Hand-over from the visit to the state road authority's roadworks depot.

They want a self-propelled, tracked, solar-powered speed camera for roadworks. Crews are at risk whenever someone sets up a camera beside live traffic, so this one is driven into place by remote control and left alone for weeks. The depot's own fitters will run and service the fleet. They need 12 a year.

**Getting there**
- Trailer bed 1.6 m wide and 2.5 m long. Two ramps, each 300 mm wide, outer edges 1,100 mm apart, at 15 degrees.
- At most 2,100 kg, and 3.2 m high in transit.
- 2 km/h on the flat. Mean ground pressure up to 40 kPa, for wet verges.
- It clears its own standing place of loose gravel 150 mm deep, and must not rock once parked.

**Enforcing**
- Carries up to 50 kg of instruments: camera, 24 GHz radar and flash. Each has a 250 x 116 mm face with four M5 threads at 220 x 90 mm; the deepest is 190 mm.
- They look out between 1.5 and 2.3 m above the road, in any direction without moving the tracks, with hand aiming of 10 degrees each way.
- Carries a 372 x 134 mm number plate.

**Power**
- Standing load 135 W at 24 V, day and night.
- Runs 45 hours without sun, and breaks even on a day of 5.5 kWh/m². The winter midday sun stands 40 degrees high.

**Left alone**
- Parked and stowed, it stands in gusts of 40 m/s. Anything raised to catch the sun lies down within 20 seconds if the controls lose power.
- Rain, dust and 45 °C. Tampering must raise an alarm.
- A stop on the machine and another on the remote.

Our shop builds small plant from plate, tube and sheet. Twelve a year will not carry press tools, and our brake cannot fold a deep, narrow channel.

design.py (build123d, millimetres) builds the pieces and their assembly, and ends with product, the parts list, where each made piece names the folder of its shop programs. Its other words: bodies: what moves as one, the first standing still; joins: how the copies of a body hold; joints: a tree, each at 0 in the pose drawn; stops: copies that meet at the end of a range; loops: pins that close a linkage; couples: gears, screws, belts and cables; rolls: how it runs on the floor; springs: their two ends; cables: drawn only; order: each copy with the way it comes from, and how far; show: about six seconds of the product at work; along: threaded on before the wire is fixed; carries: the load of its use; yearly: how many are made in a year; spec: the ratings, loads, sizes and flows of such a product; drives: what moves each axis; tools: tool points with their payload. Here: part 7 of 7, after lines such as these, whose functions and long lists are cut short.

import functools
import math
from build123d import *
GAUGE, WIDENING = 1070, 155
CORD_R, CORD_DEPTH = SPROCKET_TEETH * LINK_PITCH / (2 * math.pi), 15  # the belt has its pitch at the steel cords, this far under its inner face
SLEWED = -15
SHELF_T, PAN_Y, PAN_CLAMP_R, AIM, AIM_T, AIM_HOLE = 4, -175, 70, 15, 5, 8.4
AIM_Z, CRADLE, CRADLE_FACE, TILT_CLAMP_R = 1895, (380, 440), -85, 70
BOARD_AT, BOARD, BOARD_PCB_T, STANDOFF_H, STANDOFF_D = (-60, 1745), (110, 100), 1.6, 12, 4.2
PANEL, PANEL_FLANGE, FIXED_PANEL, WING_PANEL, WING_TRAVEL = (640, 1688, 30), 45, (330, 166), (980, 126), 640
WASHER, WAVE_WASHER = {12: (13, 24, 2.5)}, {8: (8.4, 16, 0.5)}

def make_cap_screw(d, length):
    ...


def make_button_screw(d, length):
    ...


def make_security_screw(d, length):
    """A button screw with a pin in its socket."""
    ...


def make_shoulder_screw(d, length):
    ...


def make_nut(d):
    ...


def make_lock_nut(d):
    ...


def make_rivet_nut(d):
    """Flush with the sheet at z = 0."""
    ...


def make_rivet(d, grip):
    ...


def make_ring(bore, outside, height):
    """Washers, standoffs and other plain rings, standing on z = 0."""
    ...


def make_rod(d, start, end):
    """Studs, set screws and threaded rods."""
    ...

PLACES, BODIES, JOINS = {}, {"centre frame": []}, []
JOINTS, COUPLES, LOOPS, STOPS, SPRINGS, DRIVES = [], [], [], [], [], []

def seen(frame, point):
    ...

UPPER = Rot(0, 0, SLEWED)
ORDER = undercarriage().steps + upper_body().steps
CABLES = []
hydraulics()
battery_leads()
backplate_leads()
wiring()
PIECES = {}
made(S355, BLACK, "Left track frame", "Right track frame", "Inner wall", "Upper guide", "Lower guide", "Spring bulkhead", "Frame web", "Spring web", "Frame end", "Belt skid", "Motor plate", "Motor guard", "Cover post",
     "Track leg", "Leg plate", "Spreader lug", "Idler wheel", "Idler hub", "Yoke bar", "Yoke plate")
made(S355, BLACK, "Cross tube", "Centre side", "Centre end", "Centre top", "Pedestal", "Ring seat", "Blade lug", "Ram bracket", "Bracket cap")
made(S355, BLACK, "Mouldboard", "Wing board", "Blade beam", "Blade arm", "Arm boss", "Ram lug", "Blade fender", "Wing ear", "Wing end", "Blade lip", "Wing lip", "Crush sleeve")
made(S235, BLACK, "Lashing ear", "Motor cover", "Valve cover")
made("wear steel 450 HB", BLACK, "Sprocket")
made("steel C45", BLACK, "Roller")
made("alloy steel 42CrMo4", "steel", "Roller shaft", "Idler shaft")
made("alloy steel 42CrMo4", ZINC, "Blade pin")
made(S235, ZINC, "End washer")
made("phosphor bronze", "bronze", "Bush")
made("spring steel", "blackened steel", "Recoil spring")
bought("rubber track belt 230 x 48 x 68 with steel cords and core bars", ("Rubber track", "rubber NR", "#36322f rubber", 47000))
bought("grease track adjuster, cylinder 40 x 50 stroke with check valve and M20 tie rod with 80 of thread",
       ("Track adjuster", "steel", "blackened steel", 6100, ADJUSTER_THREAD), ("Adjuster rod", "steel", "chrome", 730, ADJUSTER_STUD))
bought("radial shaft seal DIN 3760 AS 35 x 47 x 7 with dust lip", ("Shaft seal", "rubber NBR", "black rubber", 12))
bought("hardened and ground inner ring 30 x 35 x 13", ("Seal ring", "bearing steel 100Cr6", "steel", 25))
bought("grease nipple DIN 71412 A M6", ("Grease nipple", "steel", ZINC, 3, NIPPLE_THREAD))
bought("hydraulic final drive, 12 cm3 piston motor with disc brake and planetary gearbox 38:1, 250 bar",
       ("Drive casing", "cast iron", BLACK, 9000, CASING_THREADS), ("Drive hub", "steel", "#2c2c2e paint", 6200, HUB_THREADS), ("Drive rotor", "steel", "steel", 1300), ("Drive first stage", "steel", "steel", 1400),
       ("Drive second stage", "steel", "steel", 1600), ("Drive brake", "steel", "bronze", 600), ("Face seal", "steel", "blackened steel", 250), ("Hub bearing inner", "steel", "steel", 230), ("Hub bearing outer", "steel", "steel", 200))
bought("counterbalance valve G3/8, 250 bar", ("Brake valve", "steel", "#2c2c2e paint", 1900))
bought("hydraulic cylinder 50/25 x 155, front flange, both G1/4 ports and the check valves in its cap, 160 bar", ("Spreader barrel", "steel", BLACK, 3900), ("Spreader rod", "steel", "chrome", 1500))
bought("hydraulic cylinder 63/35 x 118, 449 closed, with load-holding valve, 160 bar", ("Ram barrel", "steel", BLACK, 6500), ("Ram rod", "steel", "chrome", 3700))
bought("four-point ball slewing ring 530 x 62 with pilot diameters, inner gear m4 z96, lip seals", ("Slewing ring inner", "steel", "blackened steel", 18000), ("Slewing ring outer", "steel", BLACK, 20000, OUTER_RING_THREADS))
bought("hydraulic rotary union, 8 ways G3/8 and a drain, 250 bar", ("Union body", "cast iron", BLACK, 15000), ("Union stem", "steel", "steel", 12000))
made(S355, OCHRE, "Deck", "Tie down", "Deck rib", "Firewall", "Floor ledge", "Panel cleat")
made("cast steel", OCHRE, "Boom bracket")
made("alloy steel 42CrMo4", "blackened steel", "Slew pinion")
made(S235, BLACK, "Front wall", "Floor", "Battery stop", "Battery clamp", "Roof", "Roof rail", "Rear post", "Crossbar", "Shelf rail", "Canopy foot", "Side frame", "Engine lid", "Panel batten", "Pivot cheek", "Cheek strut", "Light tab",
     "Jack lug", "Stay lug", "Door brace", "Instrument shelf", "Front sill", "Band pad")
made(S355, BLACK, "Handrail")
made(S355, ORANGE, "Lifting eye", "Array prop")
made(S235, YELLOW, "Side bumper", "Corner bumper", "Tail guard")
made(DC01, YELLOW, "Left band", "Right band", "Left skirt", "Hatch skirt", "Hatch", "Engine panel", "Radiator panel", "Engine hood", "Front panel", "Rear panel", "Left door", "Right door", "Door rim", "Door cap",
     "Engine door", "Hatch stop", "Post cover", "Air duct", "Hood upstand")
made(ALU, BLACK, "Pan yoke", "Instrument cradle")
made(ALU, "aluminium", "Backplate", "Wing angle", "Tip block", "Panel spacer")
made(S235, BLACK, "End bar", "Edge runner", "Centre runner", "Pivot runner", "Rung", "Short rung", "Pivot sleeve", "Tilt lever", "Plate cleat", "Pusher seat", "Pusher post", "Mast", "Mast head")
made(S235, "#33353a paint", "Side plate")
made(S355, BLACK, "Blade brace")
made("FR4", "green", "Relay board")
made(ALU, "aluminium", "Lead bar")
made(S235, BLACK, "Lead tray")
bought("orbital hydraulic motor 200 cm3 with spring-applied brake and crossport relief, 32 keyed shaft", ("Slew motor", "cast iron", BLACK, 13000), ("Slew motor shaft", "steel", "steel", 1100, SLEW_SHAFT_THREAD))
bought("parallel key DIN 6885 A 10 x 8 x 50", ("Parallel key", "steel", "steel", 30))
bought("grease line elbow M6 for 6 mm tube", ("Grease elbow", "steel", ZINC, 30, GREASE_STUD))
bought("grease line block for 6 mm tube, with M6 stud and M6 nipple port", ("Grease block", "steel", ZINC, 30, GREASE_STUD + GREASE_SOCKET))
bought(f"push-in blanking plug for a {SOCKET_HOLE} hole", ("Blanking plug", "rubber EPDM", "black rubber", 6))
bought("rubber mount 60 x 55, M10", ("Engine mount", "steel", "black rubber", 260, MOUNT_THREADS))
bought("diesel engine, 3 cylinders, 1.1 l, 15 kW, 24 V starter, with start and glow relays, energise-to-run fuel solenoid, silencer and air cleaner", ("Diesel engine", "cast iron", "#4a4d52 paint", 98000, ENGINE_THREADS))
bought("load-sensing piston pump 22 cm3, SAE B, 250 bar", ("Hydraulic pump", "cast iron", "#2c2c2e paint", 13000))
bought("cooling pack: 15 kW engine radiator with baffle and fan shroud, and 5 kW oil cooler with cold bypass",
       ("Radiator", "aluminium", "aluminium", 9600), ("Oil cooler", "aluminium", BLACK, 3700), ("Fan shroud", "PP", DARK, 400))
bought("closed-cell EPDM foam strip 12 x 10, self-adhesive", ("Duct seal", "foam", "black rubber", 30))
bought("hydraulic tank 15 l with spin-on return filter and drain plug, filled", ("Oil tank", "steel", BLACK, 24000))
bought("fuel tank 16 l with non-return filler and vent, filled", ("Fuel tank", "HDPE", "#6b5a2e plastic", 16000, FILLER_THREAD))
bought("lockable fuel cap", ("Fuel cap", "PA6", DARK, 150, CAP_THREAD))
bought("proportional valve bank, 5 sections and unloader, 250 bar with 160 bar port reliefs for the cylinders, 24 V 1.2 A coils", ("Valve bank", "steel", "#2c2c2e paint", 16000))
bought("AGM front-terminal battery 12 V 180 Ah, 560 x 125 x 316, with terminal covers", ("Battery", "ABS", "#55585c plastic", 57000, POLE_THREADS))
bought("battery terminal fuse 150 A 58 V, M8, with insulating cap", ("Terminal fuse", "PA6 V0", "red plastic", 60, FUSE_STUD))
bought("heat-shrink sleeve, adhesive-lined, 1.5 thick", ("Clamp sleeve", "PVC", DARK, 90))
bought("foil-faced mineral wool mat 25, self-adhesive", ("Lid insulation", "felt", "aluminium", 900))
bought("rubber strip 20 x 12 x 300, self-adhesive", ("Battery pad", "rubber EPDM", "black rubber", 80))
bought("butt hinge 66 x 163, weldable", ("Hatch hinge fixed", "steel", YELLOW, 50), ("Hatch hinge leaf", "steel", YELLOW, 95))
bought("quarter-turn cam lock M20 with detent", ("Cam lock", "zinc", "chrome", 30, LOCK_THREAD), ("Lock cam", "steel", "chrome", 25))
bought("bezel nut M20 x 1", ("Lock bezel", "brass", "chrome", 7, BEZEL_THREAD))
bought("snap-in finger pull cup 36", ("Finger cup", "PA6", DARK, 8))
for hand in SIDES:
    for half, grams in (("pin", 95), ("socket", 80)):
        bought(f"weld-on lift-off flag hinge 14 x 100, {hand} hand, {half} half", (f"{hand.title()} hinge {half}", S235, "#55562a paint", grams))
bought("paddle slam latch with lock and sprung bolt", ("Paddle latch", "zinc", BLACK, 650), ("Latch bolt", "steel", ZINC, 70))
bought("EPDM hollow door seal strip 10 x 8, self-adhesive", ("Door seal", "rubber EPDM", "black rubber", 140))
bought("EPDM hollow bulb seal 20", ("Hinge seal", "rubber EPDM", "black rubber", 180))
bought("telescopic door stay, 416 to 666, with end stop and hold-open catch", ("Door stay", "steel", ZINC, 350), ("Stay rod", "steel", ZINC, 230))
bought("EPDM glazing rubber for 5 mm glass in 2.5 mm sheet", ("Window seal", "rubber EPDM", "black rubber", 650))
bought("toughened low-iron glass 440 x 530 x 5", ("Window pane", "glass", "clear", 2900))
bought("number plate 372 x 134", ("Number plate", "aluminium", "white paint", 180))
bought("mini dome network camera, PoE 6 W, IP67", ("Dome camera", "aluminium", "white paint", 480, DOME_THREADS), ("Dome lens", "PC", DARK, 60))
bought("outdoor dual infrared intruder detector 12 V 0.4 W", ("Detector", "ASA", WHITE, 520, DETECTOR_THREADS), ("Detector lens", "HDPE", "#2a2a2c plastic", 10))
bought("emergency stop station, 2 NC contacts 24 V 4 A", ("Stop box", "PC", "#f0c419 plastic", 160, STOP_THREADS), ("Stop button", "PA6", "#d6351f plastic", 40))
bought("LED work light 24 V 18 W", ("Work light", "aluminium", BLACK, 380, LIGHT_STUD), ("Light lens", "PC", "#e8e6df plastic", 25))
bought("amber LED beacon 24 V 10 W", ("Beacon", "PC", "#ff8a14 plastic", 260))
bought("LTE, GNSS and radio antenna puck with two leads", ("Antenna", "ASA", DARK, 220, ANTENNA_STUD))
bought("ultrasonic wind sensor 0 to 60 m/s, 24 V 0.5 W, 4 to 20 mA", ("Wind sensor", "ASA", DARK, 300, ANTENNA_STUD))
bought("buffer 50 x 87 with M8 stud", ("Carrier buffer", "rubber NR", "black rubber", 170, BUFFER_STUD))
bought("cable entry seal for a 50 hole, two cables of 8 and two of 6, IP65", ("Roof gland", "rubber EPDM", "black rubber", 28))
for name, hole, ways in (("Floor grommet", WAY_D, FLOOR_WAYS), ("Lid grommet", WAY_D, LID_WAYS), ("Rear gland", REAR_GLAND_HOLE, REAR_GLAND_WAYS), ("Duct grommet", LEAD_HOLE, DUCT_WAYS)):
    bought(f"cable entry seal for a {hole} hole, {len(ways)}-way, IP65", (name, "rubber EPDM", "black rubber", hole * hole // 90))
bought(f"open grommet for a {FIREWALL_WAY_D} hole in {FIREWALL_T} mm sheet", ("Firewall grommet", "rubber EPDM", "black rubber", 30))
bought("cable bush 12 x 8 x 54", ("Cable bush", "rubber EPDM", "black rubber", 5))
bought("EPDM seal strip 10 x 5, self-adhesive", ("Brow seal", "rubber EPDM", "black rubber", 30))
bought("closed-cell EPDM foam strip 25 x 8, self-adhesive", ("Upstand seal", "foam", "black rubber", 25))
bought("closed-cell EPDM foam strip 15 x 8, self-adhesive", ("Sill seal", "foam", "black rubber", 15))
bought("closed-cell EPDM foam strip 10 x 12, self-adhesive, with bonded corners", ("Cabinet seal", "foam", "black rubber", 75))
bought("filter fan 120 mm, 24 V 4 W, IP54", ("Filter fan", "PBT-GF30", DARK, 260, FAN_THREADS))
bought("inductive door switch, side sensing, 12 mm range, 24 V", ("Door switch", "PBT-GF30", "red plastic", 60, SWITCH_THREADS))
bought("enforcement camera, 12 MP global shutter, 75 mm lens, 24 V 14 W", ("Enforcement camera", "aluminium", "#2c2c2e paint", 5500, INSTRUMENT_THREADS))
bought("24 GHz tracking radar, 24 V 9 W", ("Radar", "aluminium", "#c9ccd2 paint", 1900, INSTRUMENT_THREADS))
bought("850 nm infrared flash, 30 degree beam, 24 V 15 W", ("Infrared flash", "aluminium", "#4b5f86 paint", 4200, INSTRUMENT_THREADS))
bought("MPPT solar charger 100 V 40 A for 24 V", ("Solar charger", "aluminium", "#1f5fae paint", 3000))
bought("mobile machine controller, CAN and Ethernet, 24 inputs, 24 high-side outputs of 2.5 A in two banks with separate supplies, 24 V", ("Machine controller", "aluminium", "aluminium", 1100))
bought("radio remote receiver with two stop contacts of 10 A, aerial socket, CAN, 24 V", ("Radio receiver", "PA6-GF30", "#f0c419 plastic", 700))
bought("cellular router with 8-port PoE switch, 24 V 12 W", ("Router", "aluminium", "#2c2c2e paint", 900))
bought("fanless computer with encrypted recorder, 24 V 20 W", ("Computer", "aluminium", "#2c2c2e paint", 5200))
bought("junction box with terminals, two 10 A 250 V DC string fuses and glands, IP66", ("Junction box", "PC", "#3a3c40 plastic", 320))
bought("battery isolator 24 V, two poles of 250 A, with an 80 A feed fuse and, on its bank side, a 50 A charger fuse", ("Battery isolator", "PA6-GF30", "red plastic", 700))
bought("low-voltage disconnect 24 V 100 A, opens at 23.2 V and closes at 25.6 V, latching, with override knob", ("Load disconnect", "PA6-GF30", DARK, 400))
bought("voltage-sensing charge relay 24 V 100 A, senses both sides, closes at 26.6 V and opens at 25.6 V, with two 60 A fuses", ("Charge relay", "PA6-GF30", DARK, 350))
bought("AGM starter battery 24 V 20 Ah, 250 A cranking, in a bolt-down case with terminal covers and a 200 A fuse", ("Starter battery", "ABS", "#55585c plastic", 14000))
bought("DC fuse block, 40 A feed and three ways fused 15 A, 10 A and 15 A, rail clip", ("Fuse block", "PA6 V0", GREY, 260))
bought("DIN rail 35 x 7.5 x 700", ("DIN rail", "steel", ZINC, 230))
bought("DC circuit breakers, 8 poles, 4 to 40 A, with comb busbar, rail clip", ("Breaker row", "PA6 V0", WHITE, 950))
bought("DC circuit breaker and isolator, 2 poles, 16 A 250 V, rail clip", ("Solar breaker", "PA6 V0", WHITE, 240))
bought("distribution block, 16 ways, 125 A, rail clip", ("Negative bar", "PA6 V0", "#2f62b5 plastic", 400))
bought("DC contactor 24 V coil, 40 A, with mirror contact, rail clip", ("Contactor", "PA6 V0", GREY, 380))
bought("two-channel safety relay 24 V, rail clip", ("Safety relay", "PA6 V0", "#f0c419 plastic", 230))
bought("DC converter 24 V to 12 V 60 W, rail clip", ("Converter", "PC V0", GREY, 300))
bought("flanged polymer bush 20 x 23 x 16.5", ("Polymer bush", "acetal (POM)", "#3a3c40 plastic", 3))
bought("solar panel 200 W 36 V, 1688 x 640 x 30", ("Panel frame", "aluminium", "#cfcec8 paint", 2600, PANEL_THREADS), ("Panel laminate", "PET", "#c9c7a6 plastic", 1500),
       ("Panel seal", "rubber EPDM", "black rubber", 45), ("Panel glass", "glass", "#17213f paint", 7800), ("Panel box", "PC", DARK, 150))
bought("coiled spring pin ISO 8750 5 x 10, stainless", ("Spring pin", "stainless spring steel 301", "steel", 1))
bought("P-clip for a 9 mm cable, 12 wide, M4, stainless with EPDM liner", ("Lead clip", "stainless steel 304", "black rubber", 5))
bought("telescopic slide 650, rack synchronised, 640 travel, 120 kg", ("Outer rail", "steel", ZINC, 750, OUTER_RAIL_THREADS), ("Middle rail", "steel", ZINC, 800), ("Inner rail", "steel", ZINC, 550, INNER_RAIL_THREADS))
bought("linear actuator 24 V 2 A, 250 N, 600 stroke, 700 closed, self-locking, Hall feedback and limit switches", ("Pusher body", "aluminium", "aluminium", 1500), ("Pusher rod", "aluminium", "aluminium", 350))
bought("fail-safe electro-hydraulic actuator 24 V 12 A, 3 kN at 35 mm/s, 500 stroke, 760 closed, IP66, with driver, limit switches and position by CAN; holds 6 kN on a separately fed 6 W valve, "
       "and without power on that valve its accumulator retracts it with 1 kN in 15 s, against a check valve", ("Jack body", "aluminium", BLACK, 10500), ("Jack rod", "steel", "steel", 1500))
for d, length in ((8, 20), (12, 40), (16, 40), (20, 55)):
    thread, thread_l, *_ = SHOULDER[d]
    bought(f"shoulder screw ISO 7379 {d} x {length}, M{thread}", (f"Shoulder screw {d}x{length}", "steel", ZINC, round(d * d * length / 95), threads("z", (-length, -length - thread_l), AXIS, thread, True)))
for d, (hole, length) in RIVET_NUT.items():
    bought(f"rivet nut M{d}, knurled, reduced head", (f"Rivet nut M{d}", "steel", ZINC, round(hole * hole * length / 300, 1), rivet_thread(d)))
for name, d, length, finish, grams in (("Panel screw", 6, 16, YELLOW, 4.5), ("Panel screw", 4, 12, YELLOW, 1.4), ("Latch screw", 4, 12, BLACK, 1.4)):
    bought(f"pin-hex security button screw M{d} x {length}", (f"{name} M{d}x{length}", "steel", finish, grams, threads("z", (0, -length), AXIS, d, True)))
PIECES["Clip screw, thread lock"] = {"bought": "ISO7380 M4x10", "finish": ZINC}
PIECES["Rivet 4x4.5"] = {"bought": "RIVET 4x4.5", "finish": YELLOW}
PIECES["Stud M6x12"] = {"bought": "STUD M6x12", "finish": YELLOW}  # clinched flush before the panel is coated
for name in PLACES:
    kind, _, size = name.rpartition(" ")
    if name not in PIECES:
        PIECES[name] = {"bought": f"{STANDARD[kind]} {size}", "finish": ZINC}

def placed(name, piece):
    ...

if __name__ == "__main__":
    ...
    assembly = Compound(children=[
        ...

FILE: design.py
        *placed("Button screw M5x12", make_button_screw(5, 12)),  # Button screw M5x12
        *placed("Button screw M5x16", make_button_screw(5, 16)),  # Button screw M5x16
        *placed("Button screw M5x8", make_button_screw(5, 8)),  # Button screw M5x8
        *placed("Button screw M6x10", make_button_screw(6, 10)),  # Button screw M6x10
        *placed("Button screw M6x12", make_button_screw(6, 12)),  # Button screw M6x12
        *placed("Button screw M6x16", make_button_screw(6, 16)),  # Button screw M6x16
        *placed("Button screw M6x20", make_button_screw(6, 20)),  # Button screw M6x20
        *placed("Button screw M6x6", make_button_screw(6, 6)),  # Button screw M6x6
        *placed("Button screw M8x10", make_button_screw(8, 10)),  # Button screw M8x10
        *placed("Button screw M8x12", make_button_screw(8, 12)),  # Button screw M8x12
        *placed("Button screw M8x20", make_button_screw(8, 20)),  # Button screw M8x20
        *placed("Cap screw M10x25", make_cap_screw(10, 25)),  # Cap screw M10x25
        *placed("Cap screw M10x30", make_cap_screw(10, 30)),  # Cap screw M10x30
        *placed("Cap screw M10x35", make_cap_screw(10, 35)),  # Cap screw M10x35
        *placed("Cap screw M12x30", make_cap_screw(12, 30)),  # Cap screw M12x30
        *placed("Cap screw M12x55", make_cap_screw(12, 55)),  # Cap screw M12x55
        *placed("Cap screw M8x16", make_cap_screw(8, 16)),  # Cap screw M8x16
        *placed("Cap screw M8x50", make_cap_screw(8, 50)),  # Cap screw M8x50
        *placed("Clip screw, thread lock", make_button_screw(4, 10)),  # Clip screw, thread lock
        *placed("Latch screw M4x12", make_security_screw(4, 12)),  # Latch screw M4x12
        *placed("Lock nut M10", make_lock_nut(10)),  # Lock nut M10
        *placed("Lock nut M12", make_lock_nut(12)),  # Lock nut M12
        *placed("Lock nut M16", make_lock_nut(16)),  # Lock nut M16
        *placed("Lock nut M20", make_lock_nut(20)),  # Lock nut M20
        *placed("Lock nut M8", make_lock_nut(8)),  # Lock nut M8
        *placed("Nut M12", make_nut(12)),  # Nut M12
        *placed("Nut M6", make_nut(6)),  # Nut M6
        *placed("Nut M8", make_nut(8)),  # Nut M8
        *placed("Panel screw M4x12", make_security_screw(4, 12)),  # Panel screw M4x12
        *placed("Panel screw M6x16", make_security_screw(6, 16)),  # Panel screw M6x16
        *placed("Rivet 4x4.5", make_rivet(4, 4.5)),  # Rivet 4x4.5
        *placed("Rivet nut M4", make_rivet_nut(4)),  # Rivet nut M4
        *placed("Rivet nut M5", make_rivet_nut(5)),  # Rivet nut M5
        *placed("Rivet nut M6", make_rivet_nut(6)),  # Rivet nut M6
        *placed("Set screw M8x20", make_rod(8, -20, 0)),  # Set screw M8x20
        *placed("Shoulder screw 12x40", make_shoulder_screw(12, 40)),  # Shoulder screw 12x40
        *placed("Shoulder screw 16x40", make_shoulder_screw(16, 40)),  # Shoulder screw 16x40
        *placed("Shoulder screw 20x55", make_shoulder_screw(20, 55)),  # Shoulder screw 20x55
        *placed("Shoulder screw 8x20", make_shoulder_screw(8, 20)),  # Shoulder screw 8x20
        *placed("Standoff M3x12", make_ring(3, STANDOFF_D, STANDOFF_H)),  # Standoff M3x12
        *placed("Stud M6x12", make_rod(6, 0, 12)),  # Stud M6x12
        *placed("Tie rod M8x360", make_rod(8, -360, 0)),  # Tie rod M8x360
        *placed("Washer M12", make_ring(*WASHER[12])),  # Washer M12
        *placed("Wave washer M8", make_ring(*WAVE_WASHER[8])),  # Wave washer M8
    ])


SHOW_ROLL = 600
SHOW_SPROCKET = -round(math.degrees(SHOW_ROLL / CORD_R))
product = {
    "name": "Tracked solar roadworks speed camera",
    "yearly": 12,
    "pieces": PIECES,
    "bodies": BODIES,
    "joins": JOINS,
    "joints": JOINTS,
    "stops": STOPS,
    "loops": LOOPS,
    "couples": COUPLES,
    "springs": SPRINGS,
    "drives": DRIVES,
    "tools": [{"on": "Instrument shelf-1", "at": seen(UPPER, (0, PAN_Y, AIM_Z)), "payload_kg": 50}],
    "carries": [{"on": ["Instrument shelf-1"], "newtons": 500}],
    "rolls": {"along": [-1, 0, 0], "wheels": []},  # it rolls on its two belts, which the sprockets drive
    # Solar rail, 72 V 11 A (88 V open), on two cores of 2.5 mm2: the two fixed panels in series are one string and the two wings the other, so stowed wings shade only their own.
    #   Each string has a 10 A fuse in the carrier's junction box; then come the left gland, the two-pole solar breaker of 16 A and the charger.
    # Battery rail, 24 V 360 Ah: two strings of two blocks, with a 150 A fuse on every plus pole. The charger feeds the isolator's bank side, so the isolator makes all else dead.
    #   Behind its first pole, on 80 A: the load disconnect, then the comb under the breaker row. Every minus lead returns to the negative bar.
    #   The standing load is 135 W with the control gear. After 51 h without sun a fifth of the charge is left, and the disconnect sheds all loads until the sun has recharged the bank.
    #   Breakers, from the left: machine controller 10 A, computer 6 A, converter, safety relay, radio and router 4 A, contactors 40 A, spare.
    #   Machine controller, first bank: work lights, beacons, fans, the four relay coils, and the tilt actuator's hold valve (0.25 A, on the second pair of its CAN lead).
    #   It reads the switches of the side doors, hatch and engine door, the detectors, the safety relay and, through the junction box, the wind sensor and the wing actuators' Hall sensors;
    #   by CAN the radio receiver and the tilt actuator's position. Its alarms go out by Ethernet through the router.
    #   Computer: supplies and triggers camera, radar and flash. Router: supplies the five dome cameras. The antenna has one lead to the router and one to the radio receiver.
    # Starter rail, 24 V 20 Ah: its own battery, on 200 A, behind the isolator's second pole: starter and alternator. The charge relay joins the two rails only while one is being charged.
    # Drive rail, 24 V 40 A, behind two contactors in series and the fuse block: on 15 A the tilt actuator's pump driver (12 A, on two cores of 2.5 mm2 with its minus);
    #   on 15 A the relay board, which reverses each wing's two actuators (4 A); and on 10 A, through the radio receiver's two stop contacts, the controller's second bank:
    #   ten valve coils of 1.2 A (five at a time at most), the unloader, and the engine's start relay and fuel solenoid.
    # Sensor rail, 12 V 5 A, from the converter through the controller's sensor plugs: four intruder detectors.
    # Stop circuit: the button opens both channels of the safety relay, which drops both contactors. The engine stops, every spool centres, the spring brakes of tracks and slew close,
    #   the wings' actuators lock themselves, and the tilt actuator's pump stops while its hold valve stays shut, so that the array stays where it is.
    #   The radio's stop does the same to the engine and the valves.
    # Wind: at full tilt the machine would tip at 29 m/s (25 with the tracks drawn in); flat, with the wings out, at 46 m/s (38). The controller corrects the wind sensor for the array's tilt,
    #   and lays the array flat and draws the wings in at a gust of 15 m/s, when the sensor fails, and before the bank runs low; with the drive rail dead it opens the hold valve instead.
    #   Staying tilted takes current from the controller: a tripped breaker or blown fuse in its feed, the load disconnect, a cut control lead or a dead controller
    #   each lay the array flat with no power at all, against a wind of up to 20 m/s from behind.
    "cables": CABLES,
    "order": ORDER,
    "show": [
        {"move": {"left wing": -WING_TRAVEL, "right wing": -WING_TRAVEL, "blade": 15}, "seconds": 1},
        {"move": {"slew": -90 - SLEWED, "left widening": -WIDENING, "right widening": -WIDENING}, "seconds": 1},
        {"move": {"roll": SHOW_ROLL, "left sprocket": SHOW_SPROCKET, "right sprocket": SHOW_SPROCKET}, "seconds": 1.2},
        {"move": {"slew": 0, "left widening": 0, "right widening": 0, "blade": 0}, "seconds": 1},
        {"move": {"left wing": 0, "right wing": 0}, "seconds": 0.8},
        {"move": {"array tilt": 25, "camera pan": 10, "camera tilt": 5}, "seconds": 1},
        {"light": True, "seconds": 0.5},
    ],
    "spec": {"grams": 1700000, "volts": 24, "watts": 135},
}
